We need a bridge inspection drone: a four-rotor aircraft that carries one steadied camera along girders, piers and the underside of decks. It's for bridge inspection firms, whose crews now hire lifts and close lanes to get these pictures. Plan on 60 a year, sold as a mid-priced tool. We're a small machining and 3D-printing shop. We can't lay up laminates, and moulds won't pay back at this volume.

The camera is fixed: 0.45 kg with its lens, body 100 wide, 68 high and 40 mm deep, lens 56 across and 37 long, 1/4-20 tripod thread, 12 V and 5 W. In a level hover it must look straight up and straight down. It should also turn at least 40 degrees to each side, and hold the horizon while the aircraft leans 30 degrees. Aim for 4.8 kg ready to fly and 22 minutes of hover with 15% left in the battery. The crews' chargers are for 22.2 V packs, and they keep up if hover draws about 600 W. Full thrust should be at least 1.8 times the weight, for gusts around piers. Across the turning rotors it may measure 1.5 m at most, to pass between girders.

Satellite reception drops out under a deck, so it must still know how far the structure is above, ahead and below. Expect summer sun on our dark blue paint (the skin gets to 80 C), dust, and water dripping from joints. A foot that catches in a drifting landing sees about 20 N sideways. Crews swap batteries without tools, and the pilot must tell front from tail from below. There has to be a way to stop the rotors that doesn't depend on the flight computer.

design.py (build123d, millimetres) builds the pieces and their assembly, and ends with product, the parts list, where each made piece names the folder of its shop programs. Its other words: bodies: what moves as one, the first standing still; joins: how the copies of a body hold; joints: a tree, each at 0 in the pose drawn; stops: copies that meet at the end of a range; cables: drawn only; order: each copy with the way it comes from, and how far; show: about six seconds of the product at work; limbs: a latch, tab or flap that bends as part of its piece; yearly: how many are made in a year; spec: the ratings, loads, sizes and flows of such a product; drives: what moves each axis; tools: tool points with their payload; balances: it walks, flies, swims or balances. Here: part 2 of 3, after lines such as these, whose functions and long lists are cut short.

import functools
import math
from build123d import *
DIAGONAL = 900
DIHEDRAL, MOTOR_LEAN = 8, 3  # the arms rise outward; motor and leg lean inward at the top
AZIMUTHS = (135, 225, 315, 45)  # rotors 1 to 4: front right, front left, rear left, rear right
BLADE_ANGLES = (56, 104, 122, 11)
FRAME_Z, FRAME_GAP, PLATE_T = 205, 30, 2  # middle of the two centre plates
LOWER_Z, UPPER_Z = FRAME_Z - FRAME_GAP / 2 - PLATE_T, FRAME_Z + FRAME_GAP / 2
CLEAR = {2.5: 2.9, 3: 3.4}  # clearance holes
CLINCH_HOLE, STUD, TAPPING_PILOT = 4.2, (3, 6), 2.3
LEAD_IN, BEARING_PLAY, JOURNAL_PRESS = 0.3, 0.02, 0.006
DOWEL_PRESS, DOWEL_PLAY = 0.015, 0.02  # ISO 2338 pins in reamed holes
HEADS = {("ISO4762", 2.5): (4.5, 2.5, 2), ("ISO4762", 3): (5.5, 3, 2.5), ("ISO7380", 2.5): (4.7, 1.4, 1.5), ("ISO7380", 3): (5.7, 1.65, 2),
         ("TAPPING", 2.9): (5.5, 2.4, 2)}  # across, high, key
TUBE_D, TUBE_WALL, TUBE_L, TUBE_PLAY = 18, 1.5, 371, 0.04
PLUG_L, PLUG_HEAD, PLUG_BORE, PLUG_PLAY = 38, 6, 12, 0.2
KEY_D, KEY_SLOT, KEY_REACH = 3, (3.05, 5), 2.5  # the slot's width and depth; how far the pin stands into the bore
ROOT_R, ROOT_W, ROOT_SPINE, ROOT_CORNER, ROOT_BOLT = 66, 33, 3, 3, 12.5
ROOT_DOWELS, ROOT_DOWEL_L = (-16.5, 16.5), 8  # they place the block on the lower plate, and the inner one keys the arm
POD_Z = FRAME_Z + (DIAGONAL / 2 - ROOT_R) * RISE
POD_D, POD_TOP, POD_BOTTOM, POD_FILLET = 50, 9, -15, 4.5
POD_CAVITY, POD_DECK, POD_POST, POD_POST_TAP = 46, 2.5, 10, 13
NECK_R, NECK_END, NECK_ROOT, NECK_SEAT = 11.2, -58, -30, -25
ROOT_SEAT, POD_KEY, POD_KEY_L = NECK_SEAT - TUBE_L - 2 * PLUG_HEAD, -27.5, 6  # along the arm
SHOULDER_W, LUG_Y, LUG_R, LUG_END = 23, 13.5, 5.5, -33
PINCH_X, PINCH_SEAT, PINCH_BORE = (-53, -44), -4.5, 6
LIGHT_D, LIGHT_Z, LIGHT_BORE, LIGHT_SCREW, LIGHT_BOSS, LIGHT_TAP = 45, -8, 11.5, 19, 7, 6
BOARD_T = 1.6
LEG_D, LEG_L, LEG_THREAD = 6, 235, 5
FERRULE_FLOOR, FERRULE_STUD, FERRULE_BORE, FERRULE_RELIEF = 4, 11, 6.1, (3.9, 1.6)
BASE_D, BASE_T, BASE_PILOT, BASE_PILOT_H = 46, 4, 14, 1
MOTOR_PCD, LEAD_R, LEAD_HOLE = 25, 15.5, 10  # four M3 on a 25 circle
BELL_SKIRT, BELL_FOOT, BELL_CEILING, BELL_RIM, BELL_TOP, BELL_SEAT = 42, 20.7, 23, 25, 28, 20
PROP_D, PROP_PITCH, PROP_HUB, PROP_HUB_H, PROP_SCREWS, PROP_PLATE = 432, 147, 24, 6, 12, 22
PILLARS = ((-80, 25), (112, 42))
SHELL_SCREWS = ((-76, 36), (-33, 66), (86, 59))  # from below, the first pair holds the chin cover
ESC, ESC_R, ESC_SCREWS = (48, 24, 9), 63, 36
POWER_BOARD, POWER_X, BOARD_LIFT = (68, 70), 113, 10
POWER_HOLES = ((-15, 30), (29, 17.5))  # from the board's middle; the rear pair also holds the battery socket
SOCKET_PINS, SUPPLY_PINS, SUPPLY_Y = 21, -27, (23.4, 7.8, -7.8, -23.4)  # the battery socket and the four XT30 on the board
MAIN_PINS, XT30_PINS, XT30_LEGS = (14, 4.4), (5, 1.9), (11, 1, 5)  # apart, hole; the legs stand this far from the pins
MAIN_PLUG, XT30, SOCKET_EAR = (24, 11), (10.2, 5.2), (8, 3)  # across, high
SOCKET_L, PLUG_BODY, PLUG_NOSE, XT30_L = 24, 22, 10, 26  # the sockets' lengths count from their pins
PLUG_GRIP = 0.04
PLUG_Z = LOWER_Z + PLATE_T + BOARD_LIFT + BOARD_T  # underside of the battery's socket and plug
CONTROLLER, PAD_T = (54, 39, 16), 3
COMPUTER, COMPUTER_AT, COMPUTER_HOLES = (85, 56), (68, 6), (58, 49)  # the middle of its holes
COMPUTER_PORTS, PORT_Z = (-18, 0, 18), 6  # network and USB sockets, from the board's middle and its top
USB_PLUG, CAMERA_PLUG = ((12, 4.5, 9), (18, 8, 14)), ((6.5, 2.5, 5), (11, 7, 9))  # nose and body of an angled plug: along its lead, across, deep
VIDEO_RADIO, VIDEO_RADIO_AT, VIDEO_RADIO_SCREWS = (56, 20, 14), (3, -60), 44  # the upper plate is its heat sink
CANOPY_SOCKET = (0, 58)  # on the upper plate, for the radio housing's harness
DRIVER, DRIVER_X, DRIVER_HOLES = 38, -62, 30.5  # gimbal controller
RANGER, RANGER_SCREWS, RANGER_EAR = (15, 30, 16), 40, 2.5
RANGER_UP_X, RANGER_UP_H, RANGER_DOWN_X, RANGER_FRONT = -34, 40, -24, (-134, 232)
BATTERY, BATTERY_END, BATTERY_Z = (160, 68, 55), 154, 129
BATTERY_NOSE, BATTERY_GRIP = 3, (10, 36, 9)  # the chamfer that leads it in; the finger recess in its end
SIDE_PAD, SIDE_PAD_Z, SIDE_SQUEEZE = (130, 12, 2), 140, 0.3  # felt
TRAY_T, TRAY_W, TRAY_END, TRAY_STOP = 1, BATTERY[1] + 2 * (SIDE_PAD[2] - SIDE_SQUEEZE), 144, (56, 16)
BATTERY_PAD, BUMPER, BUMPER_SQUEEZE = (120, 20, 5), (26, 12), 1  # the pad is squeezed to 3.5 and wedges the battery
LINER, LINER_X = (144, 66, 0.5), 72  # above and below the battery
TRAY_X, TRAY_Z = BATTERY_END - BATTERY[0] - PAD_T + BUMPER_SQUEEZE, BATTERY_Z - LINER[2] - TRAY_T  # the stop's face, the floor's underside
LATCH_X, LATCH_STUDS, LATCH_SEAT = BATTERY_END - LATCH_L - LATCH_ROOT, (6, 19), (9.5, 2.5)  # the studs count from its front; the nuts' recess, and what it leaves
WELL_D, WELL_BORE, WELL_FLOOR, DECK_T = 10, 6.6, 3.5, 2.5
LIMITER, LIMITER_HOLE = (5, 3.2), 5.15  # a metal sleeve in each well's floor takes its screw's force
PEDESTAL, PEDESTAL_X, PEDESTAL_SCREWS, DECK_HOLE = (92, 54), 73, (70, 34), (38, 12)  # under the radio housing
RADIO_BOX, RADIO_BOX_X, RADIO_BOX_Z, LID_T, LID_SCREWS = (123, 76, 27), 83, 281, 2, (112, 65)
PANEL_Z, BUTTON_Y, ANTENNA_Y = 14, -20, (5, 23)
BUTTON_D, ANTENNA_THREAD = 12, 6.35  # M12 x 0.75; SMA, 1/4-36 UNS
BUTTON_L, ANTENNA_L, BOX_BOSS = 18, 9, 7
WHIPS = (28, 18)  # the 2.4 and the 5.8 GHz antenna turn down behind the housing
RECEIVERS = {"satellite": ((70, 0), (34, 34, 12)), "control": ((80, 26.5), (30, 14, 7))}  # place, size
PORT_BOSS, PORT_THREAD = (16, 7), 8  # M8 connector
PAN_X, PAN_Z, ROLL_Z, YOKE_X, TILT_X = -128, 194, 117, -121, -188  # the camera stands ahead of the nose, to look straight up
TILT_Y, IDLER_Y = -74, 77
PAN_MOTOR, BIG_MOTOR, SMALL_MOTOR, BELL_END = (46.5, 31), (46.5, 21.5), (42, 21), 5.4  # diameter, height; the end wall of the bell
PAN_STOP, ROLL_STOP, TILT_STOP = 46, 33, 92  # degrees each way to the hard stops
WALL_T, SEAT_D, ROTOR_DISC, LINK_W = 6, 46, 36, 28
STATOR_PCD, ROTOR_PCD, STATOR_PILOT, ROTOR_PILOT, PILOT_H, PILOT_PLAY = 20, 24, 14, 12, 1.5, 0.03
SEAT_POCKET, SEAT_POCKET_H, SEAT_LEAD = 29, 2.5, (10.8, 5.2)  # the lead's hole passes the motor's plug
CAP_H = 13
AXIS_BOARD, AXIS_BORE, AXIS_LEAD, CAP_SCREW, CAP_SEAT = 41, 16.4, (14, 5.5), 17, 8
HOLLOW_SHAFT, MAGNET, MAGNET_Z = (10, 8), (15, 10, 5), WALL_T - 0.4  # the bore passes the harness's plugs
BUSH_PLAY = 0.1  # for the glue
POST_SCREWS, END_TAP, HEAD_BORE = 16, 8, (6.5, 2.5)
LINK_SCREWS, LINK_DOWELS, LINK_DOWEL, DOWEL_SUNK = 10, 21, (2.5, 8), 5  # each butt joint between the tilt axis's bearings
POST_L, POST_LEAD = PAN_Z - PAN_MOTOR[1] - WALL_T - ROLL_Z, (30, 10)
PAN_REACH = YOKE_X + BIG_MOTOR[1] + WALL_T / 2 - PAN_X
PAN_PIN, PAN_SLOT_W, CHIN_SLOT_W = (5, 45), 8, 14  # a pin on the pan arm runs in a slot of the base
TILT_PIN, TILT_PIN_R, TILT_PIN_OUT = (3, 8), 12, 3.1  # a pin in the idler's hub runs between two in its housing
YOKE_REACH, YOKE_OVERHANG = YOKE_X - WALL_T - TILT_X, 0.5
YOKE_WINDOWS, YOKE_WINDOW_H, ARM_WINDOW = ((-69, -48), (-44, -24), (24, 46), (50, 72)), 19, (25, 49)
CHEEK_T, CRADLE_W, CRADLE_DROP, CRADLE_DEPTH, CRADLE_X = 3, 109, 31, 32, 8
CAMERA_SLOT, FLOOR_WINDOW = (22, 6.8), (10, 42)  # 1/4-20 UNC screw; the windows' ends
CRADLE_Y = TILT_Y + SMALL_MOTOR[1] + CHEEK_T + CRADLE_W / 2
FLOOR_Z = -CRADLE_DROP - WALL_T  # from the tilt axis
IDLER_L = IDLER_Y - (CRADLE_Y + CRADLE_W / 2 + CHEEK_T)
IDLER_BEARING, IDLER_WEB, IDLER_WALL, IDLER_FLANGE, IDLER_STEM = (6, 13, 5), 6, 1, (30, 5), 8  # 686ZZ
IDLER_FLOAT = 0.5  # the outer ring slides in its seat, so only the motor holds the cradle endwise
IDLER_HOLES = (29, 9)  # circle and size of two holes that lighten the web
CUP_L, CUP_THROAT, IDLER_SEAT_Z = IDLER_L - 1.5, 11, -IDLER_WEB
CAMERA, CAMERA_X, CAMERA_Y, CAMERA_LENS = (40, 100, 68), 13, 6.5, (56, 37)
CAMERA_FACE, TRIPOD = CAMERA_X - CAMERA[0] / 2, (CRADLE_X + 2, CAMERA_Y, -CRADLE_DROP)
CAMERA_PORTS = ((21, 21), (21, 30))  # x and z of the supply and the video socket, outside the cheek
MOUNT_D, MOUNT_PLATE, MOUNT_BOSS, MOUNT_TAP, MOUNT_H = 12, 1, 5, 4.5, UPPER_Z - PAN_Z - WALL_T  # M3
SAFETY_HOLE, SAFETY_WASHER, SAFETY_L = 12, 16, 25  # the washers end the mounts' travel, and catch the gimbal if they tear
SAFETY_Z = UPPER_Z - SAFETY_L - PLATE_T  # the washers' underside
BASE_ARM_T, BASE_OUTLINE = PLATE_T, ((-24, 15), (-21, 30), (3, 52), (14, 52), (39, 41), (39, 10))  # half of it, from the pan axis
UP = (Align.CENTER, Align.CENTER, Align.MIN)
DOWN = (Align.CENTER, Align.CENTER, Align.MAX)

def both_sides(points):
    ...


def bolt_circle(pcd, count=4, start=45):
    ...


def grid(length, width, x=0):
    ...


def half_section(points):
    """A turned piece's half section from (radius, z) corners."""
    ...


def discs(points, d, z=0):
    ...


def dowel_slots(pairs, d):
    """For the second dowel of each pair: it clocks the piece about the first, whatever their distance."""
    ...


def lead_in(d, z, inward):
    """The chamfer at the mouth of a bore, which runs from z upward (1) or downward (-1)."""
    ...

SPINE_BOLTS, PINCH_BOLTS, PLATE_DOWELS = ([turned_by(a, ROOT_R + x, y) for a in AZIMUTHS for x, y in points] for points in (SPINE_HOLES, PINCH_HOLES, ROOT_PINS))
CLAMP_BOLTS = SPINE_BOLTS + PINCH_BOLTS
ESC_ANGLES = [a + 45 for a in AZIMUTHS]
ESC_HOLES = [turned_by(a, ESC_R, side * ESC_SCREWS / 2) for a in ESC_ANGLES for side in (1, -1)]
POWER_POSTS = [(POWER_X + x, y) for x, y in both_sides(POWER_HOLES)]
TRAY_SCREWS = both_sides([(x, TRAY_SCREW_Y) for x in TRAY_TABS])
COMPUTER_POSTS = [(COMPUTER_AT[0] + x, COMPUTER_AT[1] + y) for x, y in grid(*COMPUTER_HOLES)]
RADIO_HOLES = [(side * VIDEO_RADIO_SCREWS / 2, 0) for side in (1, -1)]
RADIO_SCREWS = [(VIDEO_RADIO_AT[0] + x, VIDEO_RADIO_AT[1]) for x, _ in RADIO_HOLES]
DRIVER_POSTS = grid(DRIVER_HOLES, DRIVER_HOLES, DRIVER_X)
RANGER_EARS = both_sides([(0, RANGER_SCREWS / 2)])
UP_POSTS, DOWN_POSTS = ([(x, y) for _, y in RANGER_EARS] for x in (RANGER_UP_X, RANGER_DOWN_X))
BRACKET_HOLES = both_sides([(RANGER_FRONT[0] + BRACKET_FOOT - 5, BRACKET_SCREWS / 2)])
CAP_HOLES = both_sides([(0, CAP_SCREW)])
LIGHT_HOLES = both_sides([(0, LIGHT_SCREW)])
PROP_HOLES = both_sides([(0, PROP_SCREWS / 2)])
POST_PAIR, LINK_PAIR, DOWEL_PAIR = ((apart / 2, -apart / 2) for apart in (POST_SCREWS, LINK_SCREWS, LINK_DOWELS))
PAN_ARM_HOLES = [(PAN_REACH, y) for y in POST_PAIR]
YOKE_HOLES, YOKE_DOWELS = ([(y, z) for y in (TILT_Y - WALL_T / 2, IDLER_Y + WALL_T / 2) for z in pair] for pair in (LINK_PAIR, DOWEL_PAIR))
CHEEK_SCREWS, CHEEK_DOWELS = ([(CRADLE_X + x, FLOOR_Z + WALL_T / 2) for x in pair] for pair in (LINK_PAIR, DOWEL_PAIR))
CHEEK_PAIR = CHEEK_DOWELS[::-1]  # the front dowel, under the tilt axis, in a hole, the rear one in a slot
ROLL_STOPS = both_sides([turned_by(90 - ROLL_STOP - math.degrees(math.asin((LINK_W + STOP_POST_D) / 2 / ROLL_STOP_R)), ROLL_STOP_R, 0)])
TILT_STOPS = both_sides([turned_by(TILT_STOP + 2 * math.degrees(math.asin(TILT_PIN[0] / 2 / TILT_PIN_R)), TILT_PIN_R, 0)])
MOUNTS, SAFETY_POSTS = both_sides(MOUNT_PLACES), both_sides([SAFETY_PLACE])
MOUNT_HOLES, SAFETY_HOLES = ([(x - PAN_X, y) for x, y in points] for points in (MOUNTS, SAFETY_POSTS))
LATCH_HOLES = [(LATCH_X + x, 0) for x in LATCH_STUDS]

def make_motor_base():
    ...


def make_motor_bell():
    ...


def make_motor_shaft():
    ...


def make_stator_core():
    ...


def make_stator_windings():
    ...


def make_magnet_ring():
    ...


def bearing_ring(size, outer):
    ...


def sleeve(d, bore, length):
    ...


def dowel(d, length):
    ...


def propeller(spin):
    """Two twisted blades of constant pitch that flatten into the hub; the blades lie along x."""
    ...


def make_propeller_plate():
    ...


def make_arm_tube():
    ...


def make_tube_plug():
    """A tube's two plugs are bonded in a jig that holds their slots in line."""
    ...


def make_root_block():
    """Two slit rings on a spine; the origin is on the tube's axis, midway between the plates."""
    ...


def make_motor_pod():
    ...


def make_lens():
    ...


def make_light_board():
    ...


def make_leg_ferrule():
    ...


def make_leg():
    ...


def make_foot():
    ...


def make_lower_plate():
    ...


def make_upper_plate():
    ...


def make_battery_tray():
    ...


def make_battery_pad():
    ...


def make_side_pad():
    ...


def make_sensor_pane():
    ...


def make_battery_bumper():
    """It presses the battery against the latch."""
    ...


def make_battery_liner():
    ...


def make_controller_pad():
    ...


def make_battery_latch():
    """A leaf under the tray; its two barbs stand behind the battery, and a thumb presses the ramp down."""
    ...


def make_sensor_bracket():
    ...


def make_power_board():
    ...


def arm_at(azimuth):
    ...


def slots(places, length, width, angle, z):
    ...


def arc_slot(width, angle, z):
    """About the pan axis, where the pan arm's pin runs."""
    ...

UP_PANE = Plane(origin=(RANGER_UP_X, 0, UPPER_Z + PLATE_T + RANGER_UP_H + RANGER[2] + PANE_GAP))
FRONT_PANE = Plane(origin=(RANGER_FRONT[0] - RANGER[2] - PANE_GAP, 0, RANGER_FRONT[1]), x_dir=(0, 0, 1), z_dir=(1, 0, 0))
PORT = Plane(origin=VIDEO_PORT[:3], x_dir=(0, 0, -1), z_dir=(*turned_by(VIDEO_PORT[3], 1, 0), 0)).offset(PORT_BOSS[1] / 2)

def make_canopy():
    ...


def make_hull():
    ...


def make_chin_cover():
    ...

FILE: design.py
def make_radio_housing():
    """z = 0 is its underside."""
    with BuildPart() as box:
        with BuildSketch():
            RectangleRounded(*RADIO_BOX[:2], 6)
        extrude(amount=RADIO_BOX[2])
        chamfer(box.edges().group_by(Axis.Z)[0], 1.2)
        with BuildSketch(Plane.XY.offset(LID_T)):
            RectangleRounded(RADIO_BOX[0] - 2 * LID_T, RADIO_BOX[1] - 2 * LID_T, 4)
            add(discs(grid(*LID_SCREWS), BOX_BOSS + 1), mode=Mode.SUBTRACT)
        extrude(amount=RADIO_BOX[2], mode=Mode.SUBTRACT)
        feet = grid(*PEDESTAL_SCREWS, PEDESTAL_X - RADIO_BOX_X)
        extrude(discs(feet, BOX_BOSS), 9)
        extrude(discs(feet, TAPPING_PILOT), 9, mode=Mode.SUBTRACT)
        extrude(discs(grid(*LID_SCREWS), TAPPING_PILOT, RADIO_BOX[2]), -10, mode=Mode.SUBTRACT)
        extrude(discs([(DECK_HOLE[0] - RADIO_BOX_X, 0)], DECK_HOLE[1]), LID_T, mode=Mode.SUBTRACT)
        panel = Plane.YZ.offset(RADIO_BOX[0] / 2)
        extrude(panel * discs([(BUTTON_Y, PANEL_Z)], BUTTON_D + 0.3), -LID_T, mode=Mode.SUBTRACT)
        extrude(panel * discs([(y, PANEL_Z) for y in ANTENNA_Y], ANTENNA_THREAD + 0.35), -LID_T, mode=Mode.SUBTRACT)
    return box.part


def make_radio_lid():
    with BuildPart() as lid:
        with BuildSketch():
            RectangleRounded(*RADIO_BOX[:2], 6)
        extrude(amount=LID_T)
        chamfer(lid.edges().group_by(Axis.Z)[-1], 1)
        with BuildSketch():  # ribs that locate it in the housing
            with Locations(*both_sides([(0, RADIO_BOX[1] / 2 - LID_T - 1.3)])):
                Rectangle(LID_SCREWS[0] - 10, 2)
            with GridLocations(RADIO_BOX[0] - 2 * LID_T - 2.6, 0, 2, 1):
                Rectangle(2, LID_SCREWS[1] - 10)
        extrude(amount=-2)
        extrude(discs(grid(*LID_SCREWS), CLEAR[3]), LID_T, mode=Mode.SUBTRACT)
    return lid.part


# Gimbal

def link_plan(disc, start, end):
    """A bar along x with a round seat at the origin."""
    with BuildSketch() as plan:
        Circle(disc / 2)
        with Locations(((start + end) / 2, 0)):
            Rectangle(end - start, LINK_W)
        fillet(plan.vertices().filter_by(lambda v: abs(abs(v.Y) - LINK_W / 2) < 0.01 and abs(math.hypot(v.X, v.Y) - disc / 2) < 0.01), 8)
    return plan.sketch


def stator_seat():
    """What is cut from a wall to take a motor on z = 0 and its axis board on the other face."""
    with BuildPart() as cut:
        extrude(discs([(0, 0)], STATOR_PILOT), WALL_T)
        add(lead_in(STATOR_PILOT, 0, 1))
        extrude(discs([(0, 0)], SEAT_POCKET, WALL_T), -SEAT_POCKET_H)
        extrude(discs(bolt_circle(STATOR_PCD), CLEAR[2.5]), WALL_T)
        extrude(discs([(SEAT_LEAD[0], 0)], SEAT_LEAD[1]), WALL_T)
        extrude(discs(CAP_HOLES, 2.5), WALL_T)
    return cut.part


def rotor_seat():
    """What is cut from a wall to take a motor's bell."""
    with BuildPart() as cut:
        extrude(discs([(0, 0)], ROTOR_PILOT), WALL_T)
        add([lead_in(ROTOR_PILOT, 0, 1), lead_in(ROTOR_PILOT, WALL_T, -1)])
        extrude(discs(bolt_circle(ROTOR_PCD), CLEAR[2.5]), WALL_T)
    return cut.part


def end_taps(x, pair):
    with BuildPart() as taps:
        extrude(Plane.YZ.offset(x) * discs([(y, WALL_T / 2) for y in pair], 3), -END_TAP)
    return taps.part


def dowelled_end(x):
    with BuildPart() as holes:
        add(end_taps(x, LINK_PAIR))
        extrude(Plane.YZ.offset(x) * discs([(y, WALL_T / 2) for y in DOWEL_PAIR], LINK_DOWEL[0] - DOWEL_PRESS), -DOWEL_SUNK - 1)
    return holes.part


def gimbal_base_plan():
    with BuildSketch() as plan:
        Polygon(*[(x, -y) for x, y in BASE_OUTLINE], *BASE_OUTLINE[::-1], align=None)
        fillet(plan.vertices(), 6)
    return plan.sketch


def pan_slot():
    """Its ends are the pan stops."""
    return arc_slot(PAN_SLOT_W, PAN_STOP - 2 * math.degrees(math.asin((PAN_SLOT_W - PAN_PIN[0]) / 4 / PAN_REACH)), 0)


def make_gimbal_base():
    with BuildPart() as base:
        extrude(Pos(0, 0, WALL_T - BASE_ARM_T) * gimbal_base_plan(), BASE_ARM_T)
        Cylinder(SEAT_D / 2, WALL_T, align=UP)
        add(stator_seat(), mode=Mode.SUBTRACT)
        extrude(pan_slot(), WALL_T, dir=(0, 0, 1), mode=Mode.SUBTRACT)
        extrude(discs(MOUNT_HOLES, CLEAR[3]), WALL_T, mode=Mode.SUBTRACT)
        extrude(discs(SAFETY_HOLES, SAFETY_HOLE), WALL_T, mode=Mode.SUBTRACT)
    return base.part


def make_safety_washer():
    return sleeve(SAFETY_WASHER, CLEAR[3], PLATE_T)


def make_pan_arm():
    with BuildPart() as arm:
        extrude(link_plan(ROTOR_DISC, 0, PAN_REACH + 5), WALL_T)
        add(rotor_seat(), mode=Mode.SUBTRACT)
        extrude(discs([(PAN_REACH, 0)], PAN_PIN[0] - DOWEL_PRESS), WALL_T, mode=Mode.SUBTRACT)
        extrude(discs(PAN_ARM_HOLES, CLEAR[3]), WALL_T, mode=Mode.SUBTRACT)
        extrude(discs(PAN_ARM_HOLES, HEAD_BORE[0], WALL_T), -HEAD_BORE[1], mode=Mode.SUBTRACT)
    return arm.part


def make_roll_post():
    with BuildPart() as post:
        extrude(link_plan(SEAT_D, 0, POST_L), WALL_T)
        add([stator_seat(), end_taps(POST_L, POST_PAIR)], mode=Mode.SUBTRACT)
        extrude(discs(ROLL_STOPS, CLEAR[3]), WALL_T, mode=Mode.SUBTRACT)
        extrude(discs([(POST_LEAD[0], 0)], POST_LEAD[1]), WALL_T, mode=Mode.SUBTRACT)
    return post.part


def lattice(spans):
    with BuildSketch() as windows:
        for start, end in spans:
            with Locations(((start + end) / 2, 0)):
                RectangleRounded(end - start, YOKE_WINDOW_H, 3.5)
    return windows.sketch


def make_yoke_bar():
    """x runs across the aircraft, from the tilt motor's side to the idler's."""
    with BuildPart() as bar:
        extrude(link_plan(ROTOR_DISC, TILT_Y - WALL_T - YOKE_OVERHANG, IDLER_Y + WALL_T + YOKE_OVERHANG), WALL_T)
        add(rotor_seat(), mode=Mode.SUBTRACT)
        extrude(lattice(YOKE_WINDOWS), WALL_T, mode=Mode.SUBTRACT)
        extrude(discs(YOKE_HOLES, CLEAR[3]), WALL_T, mode=Mode.SUBTRACT)
        extrude(discs(YOKE_DOWELS[::2], LINK_DOWEL[0] + DOWEL_PLAY), WALL_T, mode=Mode.SUBTRACT)
        extrude(dowel_slots(list(zip(YOKE_DOWELS[::2], YOKE_DOWELS[1::2])), LINK_DOWEL[0]), WALL_T, mode=Mode.SUBTRACT)
    return bar.part


def make_yoke_arm():
    with BuildPart() as arm:
        extrude(link_plan(SEAT_D, 0, YOKE_REACH), WALL_T)
        add([stator_seat(), dowelled_end(YOKE_REACH)], mode=Mode.SUBTRACT)
        extrude(lattice([ARM_WINDOW]), WALL_T, mode=Mode.SUBTRACT)
    return arm.part


def make_cradle_cheek():
    """The floor's drop puts the camera's centre of mass within 2 mm of the tilt axis."""
    with BuildPart() as cheek:
        with BuildSketch() as sketch:
            x0, x1, low = CRADLE_X - CRADLE_DEPTH / 2, CRADLE_X + CRADLE_DEPTH / 2, FLOOR_Z - 1
            Polygon((x0, 0), (x0, low), (x1, low), (x1, -CRADLE_DROP + 6), (ROTOR_DISC / 2 - 3, 0), align=None)
            fillet(sketch.vertices().filter_by(lambda v: v.Y < -1), 4)
            Circle(ROTOR_DISC / 2)
            Circle(ROTOR_PILOT / 2, mode=Mode.SUBTRACT)
            add(discs(bolt_circle(ROTOR_PCD), 3), mode=Mode.SUBTRACT)
            add([discs(CHEEK_SCREWS, CLEAR[3]), discs(CHEEK_PAIR[:1], LINK_DOWEL[0] + DOWEL_PLAY), dowel_slots([CHEEK_PAIR], LINK_DOWEL[0])], mode=Mode.SUBTRACT)
        extrude(amount=CHEEK_T)
    return cheek.part


def cradle_windows():
    with BuildSketch() as windows:
        with Locations((CAMERA_Y - CRADLE_Y, 0)):
            SlotOverall(*CAMERA_SLOT, rotation=90)
        with PolarLocations(sum(FLOOR_WINDOW) / 2, 2):
            RectangleRounded(FLOOR_WINDOW[1] - FLOOR_WINDOW[0], CAMERA_SLOT[0], 3.5)
    return windows.sketch


def make_cradle_floor():
    """x runs across the aircraft; the slot sets the camera's balance fore and aft."""
    with BuildPart() as floor:
        Box(CRADLE_W, CRADLE_DEPTH, WALL_T, align=UP)
        extrude(cradle_windows(), WALL_T, mode=Mode.SUBTRACT)
        with PolarLocations(0, 2):
            add(dowelled_end(CRADLE_W / 2), mode=Mode.SUBTRACT)
    return floor.part


def cup_outline():
    """Outside, from the pilot to the skirt's edge."""
    pilot, r = (STATOR_PILOT - PILOT_PLAY) / 2, SMALL_MOTOR[0] / 2
    return [(pilot - 0.3, PILOT_H), (pilot, PILOT_H - 0.3), (pilot, 0), (r - 1, 0), (r, -1), (r, -CUP_L)]


def cup_seat():
    r, floor = (IDLER_BEARING[1] + BEARING_PLAY) / 2, IDLER_SEAT_Z + IDLER_BEARING[2]
    return [(r + LEAD_IN, IDLER_SEAT_Z), (r, IDLER_SEAT_Z + LEAD_IN), (r, floor), (CUP_THROAT / 2, floor)]


def make_idler_housing():
    skirt = SMALL_MOTOR[0] / 2 - IDLER_WALL
    with BuildPart() as cup:
        revolve(half_section([*cup_outline(), (skirt, -CUP_L), (skirt, IDLER_SEAT_Z), *cup_seat(), (CUP_THROAT / 2, PILOT_H)]), Axis.Z)
        extrude(discs(bolt_circle(STATOR_PCD), 2.5), -IDLER_WEB, mode=Mode.SUBTRACT)
        extrude(discs(bolt_circle(IDLER_HOLES[0], 2, 0), IDLER_HOLES[1]), -IDLER_WEB, mode=Mode.SUBTRACT)
        extrude(discs(TILT_STOPS, TILT_PIN[0] - DOWEL_PRESS), -IDLER_WEB, mode=Mode.SUBTRACT)
    return cup.part


def hub_outline():
    """From the journal's end to the flange's face, which is z = 0."""
    shoulder, r = IDLER_L + IDLER_SEAT_Z - IDLER_FLOAT, (IDLER_BEARING[0] + JOURNAL_PRESS) / 2
    end = shoulder + IDLER_BEARING[2] + 0.5
    return [(r - 0.4, end), (r, end - 0.4), (r, shoulder), (IDLER_STEM / 2, shoulder), (IDLER_STEM / 2, IDLER_FLANGE[1] + 1.5), (IDLER_STEM / 2 + 1.5, IDLER_FLANGE[1]),
            (IDLER_FLANGE[0] / 2, IDLER_FLANGE[1]), (IDLER_FLANGE[0] / 2, 0)]


def hub_pilot():
    pilot = (ROTOR_PILOT - PILOT_PLAY) / 2
    return [(pilot - 0.3, -PILOT_H), (pilot, 0.3 - PILOT_H), (pilot, 0)]


def make_idler_hub():
    with BuildPart() as hub:
        revolve(half_section([(0, hub_outline()[0][1]), *hub_outline(), *hub_pilot()[::-1], (0, -PILOT_H)]), Axis.Z)
        extrude(discs(bolt_circle(ROTOR_PCD), 2.5), IDLER_FLANGE[1], mode=Mode.SUBTRACT)
        extrude(discs([(TILT_PIN_R, 0)], TILT_PIN[0] - DOWEL_PRESS), IDLER_FLANGE[1], mode=Mode.SUBTRACT)
    return hub.part


def make_axis_board():
    with BuildPart() as board:
        with BuildSketch():
            Circle(AXIS_BOARD / 2)
            Circle(AXIS_BORE / 2, mode=Mode.SUBTRACT)
            add(discs([(AXIS_LEAD[0], 0)], AXIS_LEAD[1]), mode=Mode.SUBTRACT)
            add(discs(CAP_HOLES, 2.7), mode=Mode.SUBTRACT)
        extrude(amount=BOARD_T)
    return board.part


def make_axis_cap():
    """Its two posts clamp the axis board; the harness enters by the notch."""
    with BuildPart() as cap:
        Cylinder(SEAT_D / 2, CAP_H, align=UP)
        fillet(cap.edges().sort_by(Axis.Z)[-1], 3)
        Cylinder(SEAT_D / 2 - 1.8, CAP_H - 1.6, align=UP, mode=Mode.SUBTRACT)
        extrude(discs(CAP_HOLES, 7.5, BOARD_T), CAP_H - BOARD_T - 1)
        extrude(discs(CAP_HOLES, CLEAR[2.5]), CAP_H, mode=Mode.SUBTRACT)
        extrude(discs(CAP_HOLES, 5, CAP_SEAT), CAP_H, mode=Mode.SUBTRACT)
        with Locations((SEAT_D / 2, 0, 0)):
            Box(6, 12, CAP_H - 1.6, align=UP, mode=Mode.SUBTRACT)
    return cap.part


# Bought units and standard parts, drawn simply

def gimbal_motor_base(size):
    d, height = size
    pilot, bore = (STATOR_PILOT - PILOT_PLAY) / 2, HOLLOW_SHAFT[0] / 2 + 0.1
    with BuildPart() as base:
        revolve(half_section([(bore, PILOT_H), (pilot, PILOT_H), (pilot, 0), (d / 2 - 0.6, 0), (d / 2, -0.6), (d / 2, -5.5), (8, -5.5), (8, 5.5 - height), (bore, 5.5 - height)]), Axis.Z)
        extrude(discs(bolt_circle(STATOR_PCD), 2.5), -5, mode=Mode.SUBTRACT)
    return base.part


def gimbal_motor_windings(size):
    d, height = size
    with BuildPart() as windings:
        with BuildSketch(Plane.XY.offset(-6)):
            Circle(10)
            with PolarLocations((d / 2 + 5) / 2, 12):
                Rectangle(d / 2 - 13, 4.2)
            Circle(8, mode=Mode.SUBTRACT)
        extrude(amount=12 - height)
    return windings.part


def gimbal_motor_bell(size):
    d, height = size
    shaft, bore, pilot, end = HOLLOW_SHAFT[0] / 2 - 0.02, HOLLOW_SHAFT[1] / 2, (ROTOR_PILOT - PILOT_PLAY) / 2, MAGNET_Z + MAGNET[2]
    with BuildPart() as bell:
        revolve(half_section([(bore, end), (shaft, end), (shaft, BELL_END - height), (d / 2 - 3, BELL_END - height), (d / 2 - 3, -6), (d / 2, -6), (d / 2, 1.5 - height),
                              (d / 2 - 1.5, -height), (pilot, -height), (pilot, -height - PILOT_H), (bore, -height - PILOT_H)]), Axis.Z)
        extrude(discs(bolt_circle(ROTOR_PCD), 2.5, -height), BELL_END, mode=Mode.SUBTRACT)
    return bell.part


def cable_bush(d, length):
    """For a hole of d; its flange stands on z = 0."""
    r = (d - BUSH_PLAY) / 2
    with BuildPart() as bush:
        revolve(half_section([(r - 0.7, -length), (r - 0.2, -length), (r, 0.4 - length), (r, 0), (r + 1, 0), (r + 1, 1), (r - 0.7, 1)]), Axis.Z)
    return bush.part


def make_mount_plate():
    """One end of a rubber mount, with its tapped boss."""
    with BuildPart() as plate:
        revolve(half_section([(1.5, 0), (MOUNT_D / 2, 0), (MOUNT_D / 2, MOUNT_PLATE), (MOUNT_BOSS / 2, MOUNT_PLATE), (MOUNT_BOSS / 2, MOUNT_TAP), (1.5, MOUNT_TAP)]), Axis.Z)
    return plate.part


def make_mount_rubber():
    with BuildPart() as rubber:
        extrude(discs([(0, 0)], MOUNT_D, MOUNT_PLATE), MOUNT_H - 2 * MOUNT_PLATE)
        extrude(discs([(0, 0)], MOUNT_BOSS), MOUNT_TAP, mode=Mode.SUBTRACT)
        extrude(discs([(0, 0)], MOUNT_BOSS, MOUNT_H), -MOUNT_TAP, mode=Mode.SUBTRACT)
    return rubber.part


def lens_bayonet():
    with BuildPart() as bayonet:
        revolve(half_section([(0, 0), (20, 0), (20, -2), (22, -2), (22, -4), (0, -4)]), Axis.Z)
    return bayonet.part


def angled_plug(nose, body):
    """Its nose points down z, and its lead leaves along x."""
    with BuildPart() as plug:
        add(block(body, 1.5))
        chamfer(plug.faces().sort_by(Axis.Z)[-1].edges(), 1)
        Box(nose[0] + PLUG_GRIP, nose[1] + PLUG_GRIP, nose[2], align=DOWN)
    return plug.part


CAMERA_SOCKETS = [Plane(origin=(x, CAMERA_Y - CAMERA[1] / 2, z), x_dir=(-1, 0, 0), z_dir=(0, -1, 0)).location for x, z in CAMERA_PORTS]


def make_camera_body():
    """The origin is on the tilt axis, behind the lens; it looks along -x."""
    with BuildPart() as camera:
        with Locations((CAMERA_X, CAMERA_Y, -CRADLE_DROP)):
            Box(*CAMERA, align=UP)
        with Locations((CAMERA_FACE, CAMERA_Y + CAMERA[1] / 2 - 12, -CRADLE_DROP)):
            Box(22, 24, CAMERA[2] - 8, align=UP)  # grip
        fillet(camera.edges().filter_by(Axis.Z).filter_by(lambda e: abs(e.center().X - CAMERA_FACE) > 1 or e.center().Y < 0), 6)
        chamfer(camera.faces().sort_by(Axis.Z)[-1].edges().sort_by(Axis.X)[-1:], 2)
        extrude(discs([(CAMERA_X, 38), (CAMERA_X + 4, 18)], 15, CAMERA[2] - CRADLE_DROP), 2.5)  # dials
        with Locations((CAMERA_X + CAMERA[0] / 2, -4, 2)):
            Box(1.6, 64, 46, mode=Mode.SUBTRACT)  # screen
        with Locations(*CAMERA_SOCKETS):
            Box(*CAMERA_PLUG[0], align=DOWN, mode=Mode.SUBTRACT)
        extrude(discs([TRIPOD[:2]], 6.35, TRIPOD[2]), 7, mode=Mode.SUBTRACT)
        add(Pos(CAMERA_FACE, 0, 0) * Rot(0, -90, 0) * lens_bayonet(), mode=Mode.SUBTRACT)
    return camera.part


def make_camera_lens():
    """Along z from the mount."""
    r, length = CAMERA_LENS[0] / 2, CAMERA_LENS[1]
    with BuildPart() as lens:
        revolve(half_section([(0, 0), (r, 0), (r, 6), (r - 1.5, 7), (r - 1.5, 11), (r, 12), (r, length - 11), (r - 3, length - 9), (r - 3, length), (r - 6, length), (r - 11, length - 3.2), (r - 11, length - 4.2), (r - 10, length - 4.2),
                              (r - 10, length - 5), (0, length - 5)]), Axis.Z)
        add(lens_bayonet())
    return lens.part


def make_camera_glass():
    r = CAMERA_LENS[0] / 2 - 10
    with BuildPart() as glass:
        with BuildSketch(Plane.XZ):
            with BuildLine():
                Polyline((0, 3.5), (0, 0), (r, 0), (r, 0.8), (r - 1, 0.8))
                TangentArc((0, 3.5), (r - 1, 0.8), tangent=(1, 0))
            make_face()
        revolve(axis=Axis.Z)
    return glass.part


def make_camera_screw():
    with BuildPart() as screw:
        Cylinder(8, 3.5, align=UP)
        chamfer(screw.edges().sort_by(Axis.Z)[-1], 1)
        Cylinder(6.35 / 2, 11, align=DOWN)
        with BuildSketch(Plane.XY.offset(3.5)):
            RegularPolygon(2, 6, major_radius=False)
        extrude(amount=-3, mode=Mode.SUBTRACT)
    return screw.part


def block(size, corner=2.0):
    with BuildPart() as part:
        with BuildSketch():
            RectangleRounded(*size[:2], corner)
        extrude(amount=size[2])
    return part.part


def make_battery():
    with BuildPart() as battery:
        Box(*BATTERY, align=(Align.MAX, Align.CENTER, Align.MIN))
        fillet(battery.edges().filter_by(Axis.X), 4)
        chamfer(battery.faces().sort_by(Axis.X)[0].edges(), BATTERY_NOSE)
        with Locations((0, 0, BATTERY[2] / 3)):
            Box(*BATTERY_GRIP, align=(Align.MAX, Align.CENTER, Align.CENTER), mode=Mode.SUBTRACT)
    return battery.part


def make_speed_controller():
    """A finned aluminium case; its length lies along y."""
    with BuildPart() as esc:
        Box(ESC[1], ESC[0], ESC[2], align=UP)
        with Locations((0, 0, ESC[2])):
            with GridLocations(4, 0, 5, 1):
                Box(2, ESC[0] - 8, 5, mode=Mode.SUBTRACT)
        extrude(discs(both_sides([(0, ESC_SCREWS / 2)]), 2.5), 5, mode=Mode.SUBTRACT)
    return esc.part


def make_flight_controller():
    with BuildPart() as unit:
        add(block(CONTROLLER, 4))
        chamfer(unit.faces().sort_by(Axis.Z)[-1].edges(), 1.5)
        with Locations((0, 0, 8)):
            with GridLocations(13, CONTROLLER[1], 3, 2):
                Box(10, 2, 4.5, mode=Mode.SUBTRACT)  # sockets
    return unit.part


COMPUTER_END = COMPUTER[0] - COMPUTER_HOLES[0] / 2 - 3.5
COMPUTER_SOCKETS = [Plane(origin=(COMPUTER_END, y, BOARD_T + PORT_Z), x_dir=(0, y or 1, 0), z_dir=(1, 0, 0)).location for y in COMPUTER_PORTS]


def make_computer():
    x = COMPUTER_END - COMPUTER[0] / 2
    with BuildPart() as unit:
        with Locations((x, 0)):
            add(block((*COMPUTER, BOARD_T), 3))
        extrude(discs(grid(*COMPUTER_HOLES), 2.7), BOARD_T, mode=Mode.SUBTRACT)
        with Locations(*[(COMPUTER_END - 9, y, BOARD_T) for y in COMPUTER_PORTS]):
            Box(18, 15, 14, align=UP)  # network and USB sockets
        with Locations(*COMPUTER_SOCKETS):
            Box(*USB_PLUG[0], align=DOWN, mode=Mode.SUBTRACT)
        with Locations((-3, 0, BOARD_T)):
            Box(24, 24, 8, align=UP)  # processor with heat sink
        with Locations((0, COMPUTER_HOLES[1] / 2, BOARD_T)):
            Box(50, 5, 8, align=UP)  # header
    return unit.part


def make_video_radio():
    with BuildPart() as unit:
        add(block(VIDEO_RADIO))
        extrude(discs(RADIO_HOLES, 2.5), 5, mode=Mode.SUBTRACT)
    return unit.part


def make_gimbal_controller():
    with BuildPart() as unit:
        add(block((DRIVER, DRIVER, BOARD_T), 3))
        extrude(discs(grid(DRIVER_HOLES, DRIVER_HOLES), 3.2), BOARD_T, mode=Mode.SUBTRACT)
        with Locations((0, 0, BOARD_T)):
            Box(10, 10, 1.5, align=UP)
            with PolarLocations(DRIVER / 2 - 2.5, 4):
                Box(5, 20, 4.5, align=UP)  # sockets
    return unit.part


def make_range_sensor():
    """It looks along z."""
    with BuildPart() as unit:
        add(block(RANGER, 3))
        extrude(slots([(0, 0)], RANGER_SCREWS + 8, 9, 90, 0), RANGER_EAR)
        extrude(discs(RANGER_EARS, CLEAR[3]), RANGER_EAR, mode=Mode.SUBTRACT)
        extrude(discs(both_sides([(0, 7)]), 11, RANGER[2]), -2, mode=Mode.SUBTRACT)
    return unit.part


def angled_pins(pins, height):
    """Two pins that leave a housing at x = 3 and turn down through the board."""
    apart, d = pins[0], pins[1] - 0.1
    with BuildPart() as part:
        extrude(discs(both_sides([(0, apart / 2)]), d, -BOARD_T - 1), BOARD_T + 1 + height / 2)
        with Locations(*[(1.5 - d / 4, y, height / 2) for y in (apart / 2, -apart / 2)]):
            Box(3.2 + d / 2, d + 0.2, d + 0.2)
    return part.part


def make_battery_socket():
    """Its two ears are screwed through the board into posts before its pins are soldered."""
    ears = both_sides([(POWER_HOLES[1][0] - SOCKET_PINS, POWER_HOLES[1][1])])
    with BuildPart() as socket:
        extrude(slots([(ears[0][0], 0)], 2 * ears[0][1] + SOCKET_EAR[0], SOCKET_EAR[0], 90, 0), SOCKET_EAR[1])
        extrude(discs(ears, 3.2), SOCKET_EAR[1], mode=Mode.SUBTRACT)
        with Locations((SOCKET_L, 0, MAIN_PLUG[1] / 2)):
            Box(SOCKET_L - 3, *MAIN_PLUG, align=(Align.MAX, Align.CENTER, Align.CENTER))
            Box(2 * PLUG_NOSE + 1, MAIN_PLUG[0] - 2.4, MAIN_PLUG[1] - 2.4, mode=Mode.SUBTRACT)
        add(angled_pins(MAIN_PINS, MAIN_PLUG[1]))
    return socket.part


def make_supply_connector():
    """An XT30 socket with its plug in it; two soldered legs hold its housing."""
    apart, hole, x = XT30_LEGS
    with BuildPart() as connector:
        with Locations((XT30_L, 0, 0)):
            Box(XT30_L - 3, *XT30, align=(Align.MAX, Align.CENTER, Align.MIN))
        chamfer(connector.edges().filter_by(Axis.X).group_by(Axis.Y)[-1], 1.2)
        with Locations((x, 0)):
            Box(3, apart + 2 * hole, 2, align=UP)
        extrude(discs(both_sides([(x, apart / 2)]), hole - 0.1), -BOARD_T - 1)
        add(angled_pins(XT30_PINS, XT30[1]))
    return connector.part


def make_battery_plug():
    with BuildPart() as plug:
        Box(PLUG_BODY, *MAIN_PLUG, align=(Align.MIN, Align.CENTER, Align.MIN))
        chamfer(plug.edges().filter_by(Axis.X).group_by(Axis.Y)[0], 2.5)
        with Locations((0, 0, MAIN_PLUG[1] / 2)):
            Box(2 * PLUG_NOSE, MAIN_PLUG[0] - 2.4 + PLUG_GRIP, MAIN_PLUG[1] - 2.4 + PLUG_GRIP)
    return plug.part


def panel_part(thread, length, outside):
    """A threaded barrel behind the panel's face, z = 0, and (radius, z) corners in front of it."""
    with BuildPart() as part:
        revolve(half_section([(0, -length), (thread / 2, -length), (thread / 2, 0), *outside, (0, outside[-1][1])]), Axis.Z)
    return part.part


def antenna(whip):
    """An angled stub on an SMA bulkhead; its whip points down y."""
    with BuildPart() as stub:
        add(panel_part(ANTENNA_THREAD, ANTENNA_L, [(4.5, 0), (4.5, 5), (3.8, 13), (2.5, 15)]))
        with Locations(Location((0, 0, 10), (90, 0, 0))):
            Cone(3, 2, whip, align=UP)
    return stub.part


def make_video_plug():
    """An angled M8 plug on its socket; the lead leaves along x."""
    with BuildPart() as plug:
        with Locations((0, 0, 2)):
            Cylinder(5, 20, align=UP)
        fillet(plug.edges().sort_by(Axis.Z)[-1], 3)
        with Locations(Location((0, 0, 17), (0, 90, 0))):
            Cone(4.6, 3, 16, align=UP)
        Cylinder(PORT_THREAD / 2, 8, align=UP, mode=Mode.SUBTRACT)
    return plug.part


def hex_nut(thread, flats, height):
    with BuildPart() as nut:
        with BuildSketch():
            RegularPolygon(flats / 2, 6, major_radius=False)
            Circle(thread / 2, mode=Mode.SUBTRACT)
        extrude(amount=height)
    return nut.part


def make_clinch_stud():
    with BuildPart() as stud:
        Cylinder(STUD[0] / 2, STUD[1], align=UP)
        chamfer(stud.edges().sort_by(Axis.Z)[-1], 0.36)
    return stud.part


def make_clinch_nut():
    with BuildPart() as nut:
        revolve(half_section([(1.5, -0.9), (CLINCH_HOLE / 2, -0.9), (CLINCH_HOLE / 2, 0), (3.15, 0), (3.15, 1.5), (1.5, 1.5)]), Axis.Z)
    return nut.part


@functools.cache
def screw(standard, d, length):
    across, high, key = HEADS[standard, d]
    crown = [(across / 2, high - 0.25), (across / 2 - 0.25, high)] if standard == "ISO4762" else [(across / 2, 0.2 * high), (0.4 * across, 0.65 * high), (0.62 * key, high)]
    tip = [(0.3, -length), (d / 2, 0.8 * d - length)] if standard == "TAPPING" else [(0.38 * d, -length), (d / 2, 0.12 * d - length)]
    with BuildPart() as part:
        revolve(half_section([(0, -length), *tip, (d / 2, 0), (across / 2, 0), *crown, (0, high)]), Axis.Z)
        with BuildSketch(Plane.XY.offset(high)):
            if standard == "TAPPING":
                Rectangle(key + 0.3, 0.7)
                Rectangle(0.7, key + 0.3)
            else:
                RegularPolygon(key / 2, 6, major_radius=False)
        extrude(amount=-0.6 * high, mode=Mode.SUBTRACT)
    return part.part


# Places

FLIP = Rot(180, 0, 0)
LOWER_TOP, UPPER_TOP, LID_Z = LOWER_Z + PLATE_T, UPPER_Z + PLATE_T, RADIO_BOX_Z + RADIO_BOX[2]
ROOTS = [Rot(0, 0, a) for a in AZIMUTHS]
ARMS = [arm_at(a) for a in AZIMUTHS]
PODS = [root * Pos(DIAGONAL / 2, 0, POD_Z) * Rot(0, -MOTOR_LEAN, 0) for root in ROOTS]
MOTORS = [pod * Pos(0, 0, POD_TOP) for pod in PODS]
ROTORS = [motor * Rot(0, 0, blade - a) for motor, blade, a in zip(MOTORS, BLADE_ANGLES, AZIMUTHS)]
TUBES = [arm * Pos(NECK_SEAT - PLUG_HEAD, 0, 0) * Rot(0, -90, 0) for arm in ARMS]  # z runs inward

LEGS = [pod * Pos(0, 0, POD_BOTTOM - FERRULE_FLOOR) for pod in PODS]
PAN = Pos(PAN_X, 0, PAN_Z)
ROLL = Plane(origin=(YOKE_X + BIG_MOTOR[1], 0, ROLL_Z), x_dir=(0, 0, 1), z_dir=(1, 0, 0)).location
TILT = Plane(origin=(TILT_X, TILT_Y, ROLL_Z), x_dir=(1, 0, 0), z_dir=(0, -1, 0)).location
IDLER = Plane(origin=(TILT_X, IDLER_Y, ROLL_Z), x_dir=(1, 0, 0), z_dir=(0, 1, 0)).location
AXES = (PAN, ROLL, TILT)
PAN_ARM = PAN * Pos(0, 0, -PAN_MOTOR[1] - WALL_T)
YOKE = Plane(origin=(YOKE_X - WALL_T, 0, ROLL_Z), x_dir=(0, 1, 0), z_dir=(1, 0, 0)).location
CRADLE = Pos(TILT_X, 0, ROLL_Z)
CHEEKS = [CRADLE * Pos(0, CRADLE_Y + y, 0) * Rot(90, 0, 0) for y in (-CRADLE_W / 2, CRADLE_W / 2 + CHEEK_T)]
LENS = CRADLE * Pos(CAMERA_FACE, 0, 0) * Rot(0, -90, 0)
RANGERS = [Pos(RANGER_UP_X, 0, UPPER_TOP + RANGER_UP_H), Pos(RANGER_DOWN_X, 0, LOWER_Z - FRAME_GAP) * FLIP, Pos(RANGER_FRONT[0], 0, RANGER_FRONT[1]) * Rot(0, -90, 0)]
PANEL = Plane.YZ.offset(RADIO_BOX_X + RADIO_BOX[0] / 2).location * Pos(0, RADIO_BOX_Z + PANEL_Z)
SOCKET_X = POWER_X + SOCKET_PINS + SOCKET_L  # the battery socket's mouth
BATTERY_TOP = BATTERY_Z + BATTERY[2]
COMPUTER_PLACE = Pos(*COMPUTER_AT, UPPER_TOP + BOARD_LIFT)
COMPUTER_PLUGS = [COMPUTER_PLACE * socket for socket in COMPUTER_SOCKETS[::2]]
CANOPY_PORT = Pos(*CANOPY_SOCKET, UPPER_TOP)


def at(points, z, place=Location(), turn=Location()):
    return [place * Pos(x, y, z) * turn for x, y in points]


def point(place, *xyz):
    return (place * Pos(*xyz)).position


if __name__ == "__main__":
    root_block, tube, plug, pod, leg = make_root_block(), make_arm_tube(), make_tube_plug(), make_motor_pod(), make_leg()
    lens, light, ferrule, foot = make_lens(), make_light_board(), make_leg_ferrule(), make_foot()
    base, bell, shaft, core, windings, magnets = make_motor_base(), make_motor_bell(), make_motor_shaft(), make_stator_core(), make_stator_windings(), make_magnet_ring()
    props, prop_plate = {spin: propeller(spin) for spin in (1, -1)}, make_propeller_plate()
    clinch_nut, esc, ranger, connector, limiter = make_clinch_nut(), make_speed_controller(), make_range_sensor(), make_supply_connector(), sleeve(*LIMITER, WELL_FLOOR)
    mount_plate, mount_rubber, mounts = make_mount_plate(), make_mount_rubber(), at(MOUNTS, PAN_Z + WALL_T)
    pillar, board_post, computer_post = sleeve(6, 3, FRAME_GAP), sleeve(6, 3, BOARD_LIFT), sleeve(CLINCH_HOLE, 2.5, PLATE_T + BOARD_LIFT)
    pan_motor, big, small = ([part(size) for part in (gimbal_motor_base, gimbal_motor_windings, gimbal_motor_bell)] for size in (PAN_MOTOR, BIG_MOTOR, SMALL_MOTOR))
    yoke_arm, cheek, axis_board, axis_cap, magnet = make_yoke_arm(), make_cradle_cheek(), make_axis_board(), make_axis_cap(), sleeve(*MAGNET)
    m8_socket, m8_nut, m8_plug = panel_part(PORT_THREAD, 14, [(5.5, 0), (5.5, 2), (PORT_THREAD / 2, 2), (PORT_THREAD / 2, 8)]), hex_nut(PORT_THREAD, 10, 2.5), make_video_plug()
    button = lambda d, length: screw("ISO7380", d, length)
    socket = lambda d, length: screw("ISO4762", d, length)
    tapping = lambda length: screw("TAPPING", 2.9, length)
    receiver = lambda name: Pos(*RECEIVERS[name][0], RADIO_BOX_Z + LID_T) * block(RECEIVERS[name][1])
    assembly = Compound(children=[
        Pos(0, 0, LOWER_Z) * make_lower_plate(),  # Lower plate-1
        Pos(0, 0, UPPER_Z) * make_upper_plate(),  # Upper plate-1
        *[p * clinch_nut for p in at(both_sides(SHELL_SCREWS) + TRAY_SCREWS, LOWER_TOP) + at(both_sides(SHELL_SCREWS), UPPER_Z, turn=FLIP)],  # Clinch nut
        *[p * pillar for p in at(both_sides(PILLARS), LOWER_TOP) + at(DOWN_POSTS, LOWER_Z - FRAME_GAP) + at(ROLL_STOPS, -FRAME_GAP, ROLL)],  # Pillar
        *[p * sleeve(6, 3, RANGER_UP_H) for p in at(UP_POSTS, UPPER_TOP)],  # Sensor post
        *[p * sleeve(6, 3, SAFETY_L) for p in at(SAFETY_POSTS, UPPER_Z - SAFETY_L)],  # Safety post
        *[p * button(3, 8) for p in at(both_sides(PILLARS), LOWER_Z, turn=FLIP) + at(both_sides(PILLARS), UPPER_TOP) + at(UP_POSTS, UPPER_Z, turn=FLIP) + at(DOWN_POSTS, LOWER_TOP) + at(SAFETY_POSTS, UPPER_TOP)],  # Pillar screw
        *[root * Pos(ROOT_R, 0, FRAME_Z) * root_block for root in ROOTS],  # Root block
        *[p * dowel(KEY_D, ROOT_DOWEL_L) for p in at(PLATE_DOWELS, LOWER_Z)],  # Root dowel
        *[p * button(3, 8) for p in at(CLAMP_BOLTS, LOWER_Z, turn=FLIP) + at(SPINE_BOLTS, UPPER_TOP)],  # Root screw
        *[p * socket(3, 25) for p in at(PINCH_BOLTS, UPPER_TOP)],  # Clamp bolt
        *[p * tube for p in TUBES],  # Arm tube
        *[p * plug for t in TUBES for p in (t, t * Pos(0, 0, TUBE_L) * FLIP)],  # Tube plug
        *[p * pod for p in PODS[:2]],  # Front pod
        *[p * pod for p in PODS[2:]],  # Rear pod
        *[arm * Pos(POD_KEY, 0, KEY_REACH - TUBE_D / 2 - POD_KEY_L) * dowel(KEY_D, POD_KEY_L) for arm in ARMS],  # Pod key
        *[p * socket(3, 10) for arm in ARMS for p in at([(x, LUG_Y) for x in PINCH_X], PINCH_SEAT, arm, FLIP)],  # Pinch screw
        *[p * Pos(0, 0, LIGHT_Z) * FLIP * light for p in PODS],  # Light board
        *[p * button(2.5, 6) for place in PODS for p in at(LIGHT_HOLES, LIGHT_Z - BOARD_T, place, FLIP)],  # Light screw
        *[p * Pos(0, 0, POD_BOTTOM) * lens for p in PODS],  # Lens
        *[p * Pos(0, 0, POD_BOTTOM) * ferrule for p in PODS],  # Leg ferrule
        *[p * leg for p in LEGS[:2]],  # Front leg
        *[p * leg for p in LEGS[2:]],  # Rear leg
        *[p * Pos(0, 0, -LEG_L) * foot for p in LEGS],  # Foot
        *[p * base for p in MOTORS],  # Motor base
        *[p * socket(3, 6) for motor in MOTORS for p in at(bolt_circle(MOTOR_PCD), -POD_DECK, motor, FLIP)],  # Motor screw
        *[p * Pos(-LEAD_R, 0, -POD_DECK) * FLIP * cable_bush(LEAD_HOLE, POD_DECK + BASE_T) for p in MOTORS],  # Phase bush
        *[p * core for p in MOTORS],  # Stator core
        *[p * windings for p in MOTORS],  # Stator windings
        *[p * bell for p in ROTORS],  # Motor bell
        *[p * magnets for p in ROTORS],  # Magnet ring
        *[p * shaft for p in ROTORS],  # Motor shaft
        *[p * Pos(0, 0, BELL_TOP) * props[1] for p in ROTORS[::2]],  # Propeller CCW
        *[p * Pos(0, 0, BELL_TOP) * props[-1] for p in ROTORS[1::2]],  # Propeller CW
        *[p * Pos(0, 0, BELL_TOP + PROP_HUB_H) * prop_plate for p in ROTORS],  # Propeller plate
        *[p * socket(3, 12) for rotor in ROTORS for p in at(PROP_HOLES, BELL_TOP + PROP_HUB_H + PLATE_T, rotor)],  # Propeller screw
        *[Rot(0, 0, a) * Pos(ESC_R, 0, LOWER_TOP) * esc for a in ESC_ANGLES],  # Speed controller
        *[p * button(2.5, 6) for p in at(ESC_HOLES, LOWER_Z, turn=FLIP)],  # Speed controller screw
        *[p * board_post for p in at(POWER_POSTS, LOWER_TOP) + at(DRIVER_POSTS, UPPER_TOP)],  # Board post
        *[p * button(3, 6) for p in at(POWER_POSTS, LOWER_Z, turn=FLIP) + at(POWER_POSTS[:2], PLUG_Z)],  # Power board screw
        *[p * button(3, 10) for p in at(POWER_POSTS[2:], PLUG_Z + SOCKET_EAR[1])],  # Socket screw
        Pos(POWER_X, 0, PLUG_Z - BOARD_T) * make_power_board(),  # Power board-1
        *[Pos(POWER_X + SUPPLY_PINS, y, PLUG_Z) * Rot(0, 0, 180) * connector for y in SUPPLY_Y],  # Supply connector
        Pos(POWER_X + SOCKET_PINS, 0, PLUG_Z) * make_battery_socket(),  # Battery socket-1
        Pos(SOCKET_X, 0, PLUG_Z) * make_battery_plug(),  # Battery plug-1
        Pos(0, 0, UPPER_TOP) * make_controller_pad(),  # Controller pad-1
        Pos(0, 0, UPPER_TOP + PAD_T) * make_flight_controller(),  # Flight controller-1
        *[p * computer_post for p in at(COMPUTER_POSTS, UPPER_Z)],  # Computer post
        *[p * button(2.5, 6) for p in at(COMPUTER_POSTS, UPPER_TOP + BOARD_LIFT + BOARD_T)],  # Computer screw
        COMPUTER_PLACE * make_computer(),  # Computer-1
        *[p * angled_plug(*USB_PLUG) for p in COMPUTER_PLUGS],  # Computer plug
        Pos(*VIDEO_RADIO_AT, UPPER_TOP) * make_video_radio(),  # Video radio-1
        *[p * button(2.5, 6) for p in at(RADIO_SCREWS, UPPER_Z, turn=FLIP)],  # Radio screw
        CANOPY_PORT * m8_socket,  # Canopy socket-1
        CANOPY_PORT * Pos(0, 0, -PLATE_T) * FLIP * m8_nut,  # Canopy socket nut-1
        CANOPY_PORT * m8_plug,  # Canopy plug-1
        *[p * button(3, 6) for p in at(DRIVER_POSTS, UPPER_Z, turn=FLIP) + at(DRIVER_POSTS, UPPER_TOP + BOARD_LIFT + BOARD_T)],  # Gimbal controller screw
        Pos(DRIVER_X, 0, UPPER_TOP + BOARD_LIFT) * make_gimbal_controller(),  # Gimbal controller-1
        *[p * ranger for p in RANGERS],  # Range sensor
        *[p * button(3, 8) for place in RANGERS[:2] for p in at(RANGER_EARS, RANGER_EAR, place)],  # Sensor screw
        make_sensor_bracket(),  # Sensor bracket-1
        *[p * tapping(9.5) for p in at(BRACKET_HOLES, UPPER_Z, turn=FLIP) + at(RANGER_EARS, RANGER_EAR, RANGERS[2])],  # Bracket screw
        make_battery_tray(),  # Battery tray-1
        *[p * button(3, 6) for p in at(TRAY_SCREWS, LOWER_Z - TRAY_T, turn=FLIP)],  # Tray screw
        Pos(LINER_X, 0, BATTERY_TOP + LINER[2]) * make_battery_pad(),  # Battery pad-1
        *[Pos(LINER_X, side * TRAY_W / 2, SIDE_PAD_Z) * Rot(90 * side, 0, 0) * make_side_pad() for side in (1, -1)],  # Side pad
        *[Pos(LINER_X, 0, z) * make_battery_liner() for z in (BATTERY_TOP, BATTERY_Z - LINER[2])],  # Battery liner
        Plane.YZ.offset(TRAY_X).location * Pos(0, TRAY_Z + TRAY_STOP[1] - BUMPER[1] / 2) * make_battery_bumper(),  # Battery bumper-1
        Pos(BATTERY_END, 0, BATTERY_Z) * make_battery(),  # Battery-1
        make_battery_latch(),  # Battery latch-1
        *[p * make_clinch_stud() for p in at(LATCH_HOLES, TRAY_Z + TRAY_T, turn=FLIP)],  # Latch stud
        *[p * hex_nut(3, 5.5, 2.4) for p in at(LATCH_HOLES, TRAY_Z - LATCH_SEAT[1], turn=FLIP)],  # Latch nut
        make_hull(),  # Hull-1
        make_chin_cover(),  # Chin cover-1
        *[p * make_safety_washer() for p in at(SAFETY_POSTS, SAFETY_Z)],  # Safety washer
        *[p * button(3, 10) for p in at(SAFETY_POSTS, SAFETY_Z - WELL_FLOOR, turn=FLIP)],  # Safety screw
        make_canopy(),  # Canopy-1
        *[p * button(3, 8) for p in at(both_sides(SHELL_SCREWS), LOWER_Z - WELL_FLOOR, turn=FLIP) + at(both_sides(SHELL_SCREWS), UPPER_TOP + WELL_FLOOR)],  # Shell screw
        *[p * limiter for p in at(SAFETY_POSTS, SAFETY_Z - WELL_FLOOR) + at(both_sides(SHELL_SCREWS), LOWER_Z - WELL_FLOOR) + at(both_sides(SHELL_SCREWS), UPPER_TOP)],  # Shell sleeve
        *[plane.location * make_sensor_pane() for plane in (UP_PANE, FRONT_PANE)],  # Sensor pane
        PORT.location * m8_socket,  # Video socket-1
        PORT.location * Pos(0, 0, -PORT_BOSS[1] - 3.5) * m8_nut,  # Video socket nut-1
        PORT.location * m8_plug,  # Video plug-1
        Pos(RADIO_BOX_X, 0, RADIO_BOX_Z) * make_radio_housing(),  # Radio housing-1
        Pos(RADIO_BOX_X, 0, LID_Z) * make_radio_lid(),  # Radio lid-1
        *[p * tapping(9.5) for p in at(grid(*PEDESTAL_SCREWS, PEDESTAL_X), RADIO_BOX_Z - DECK_T, turn=FLIP) + at(grid(*LID_SCREWS, RADIO_BOX_X), LID_Z + LID_T)],  # Housing screw
        receiver("satellite"),  # Satellite receiver-1
        receiver("control"),  # Control radio-1
        PANEL * Pos(ANTENNA_Y[1], 0) * antenna(WHIPS[0]),  # Antenna-1
        PANEL * Pos(ANTENNA_Y[0], 0) * antenna(WHIPS[1]),  # Video antenna-1
        *[PANEL * Pos(y, 0, -LID_T - 2) * hex_nut(ANTENNA_THREAD, 8, 2) for y in ANTENNA_Y],  # Antenna nut
        PANEL * Pos(BUTTON_Y, 0) * panel_part(BUTTON_D, BUTTON_L, [(7, 0), (7, 0.7), (6.2, 1.5), (4.5, 1.5), (4.5, 1.8)]),  # Arming button-1
        PANEL * Pos(BUTTON_Y, 0, -LID_T - 3) * hex_nut(BUTTON_D, 14, 3),  # Arming button nut-1
        *[p * mount_rubber for p in mounts],  # Mount rubber
        *[p * mount_plate for mount in mounts for p in (mount, mount * Pos(0, 0, MOUNT_H) * FLIP)],  # Mount plate
        *[p * button(3, 6) for p in at(MOUNTS, PAN_Z + WALL_T - BASE_ARM_T, turn=FLIP) + at(MOUNTS, UPPER_TOP)],  # Mount screw
        PAN * make_gimbal_base(),  # Gimbal base-1
        PAN * pan_motor[0],  # Pan gimbal motor base-1
        PAN * pan_motor[1],  # Pan gimbal motor windings-1
        PAN * pan_motor[2],  # Pan gimbal motor bell-1
        ROLL * big[0],  # Large gimbal motor base-1
        ROLL * big[1],  # Large gimbal motor windings-1
        ROLL * big[2],  # Large gimbal motor bell-1
        TILT * small[0],  # Small gimbal motor base-1
        TILT * small[1],  # Small gimbal motor windings-1
        TILT * small[2],  # Small gimbal motor bell-1
        *[p * button(2.5, 8) for axis in (*AXES, IDLER) for p in at(bolt_circle(STATOR_PCD), WALL_T - SEAT_POCKET_H, axis)],  # Stator screw
        *[p * Pos(0, 0, MAGNET_Z) * magnet for p in AXES],  # Encoder magnet
        *[p * Pos(0, 0, WALL_T) * axis_board for p in AXES],  # Axis board
        *[p * Pos(0, 0, WALL_T) * axis_cap for p in AXES],  # Axis cap
        *[p * socket(2.5, 12) for axis in AXES for p in at(CAP_HOLES, WALL_T + CAP_SEAT, axis)],  # Cap screw
        PAN_ARM * make_pan_arm(),  # Pan arm-1
        PAN_ARM * Pos(PAN_REACH, 0) * dowel(*PAN_PIN),  # Pan stop pin-1
        ROLL * make_roll_post(),  # Roll post-1
        *[p * button(3, 12) for p in at(ROLL_STOPS, WALL_T, ROLL)],  # Stop screw
        ROLL * Pos(POST_LEAD[0], 0, WALL_T) * cable_bush(POST_LEAD[1], WALL_T),  # Post bush-1
        *[p * Pos(SEAT_LEAD[0], 0, WALL_T - SEAT_POCKET_H) * cable_bush(SEAT_LEAD[1], 3) for p in AXES],  # Lead bush
        *[p * FLIP * cable_bush(ROTOR_PILOT, WALL_T - PILOT_H - 0.2) for p in (PAN_ARM, YOKE)],  # Harness bush
        YOKE * make_yoke_bar(),  # Yoke bar-1
        *[p * yoke_arm for p in (TILT, IDLER)],  # Yoke arm
        *[p * socket(2.5, 10) for link in (PAN_ARM, YOKE) for p in at(bolt_circle(ROTOR_PCD), 0, link, FLIP)],  # Rotor screw
        *[p * button(3, 10) for p in at(PAN_ARM_HOLES, WALL_T - HEAD_BORE[1], PAN_ARM)],  # Post screw
        *[p * socket(3, 12) for p in at(YOKE_HOLES, WALL_T, YOKE)],  # Yoke screw
        *[p * dowel(*LINK_DOWEL) for p in at(YOKE_DOWELS, -DOWEL_SUNK, YOKE) + at(CHEEK_DOWELS, -DOWEL_SUNK, CHEEKS[0]) + at(CHEEK_DOWELS, CHEEK_T + DOWEL_SUNK, CHEEKS[1], FLIP)],  # Link dowel
        IDLER * make_idler_housing(),  # Idler housing-1
        IDLER * Pos(0, 0, IDLER_SEAT_Z - IDLER_FLOAT) * bearing_ring(IDLER_BEARING, True),  # Idler bearing outer ring-1
        IDLER * Pos(0, 0, IDLER_SEAT_Z - IDLER_FLOAT) * bearing_ring(IDLER_BEARING, False),  # Idler bearing inner ring-1
        IDLER * Pos(0, 0, -IDLER_L) * make_idler_hub(),  # Idler hub-1
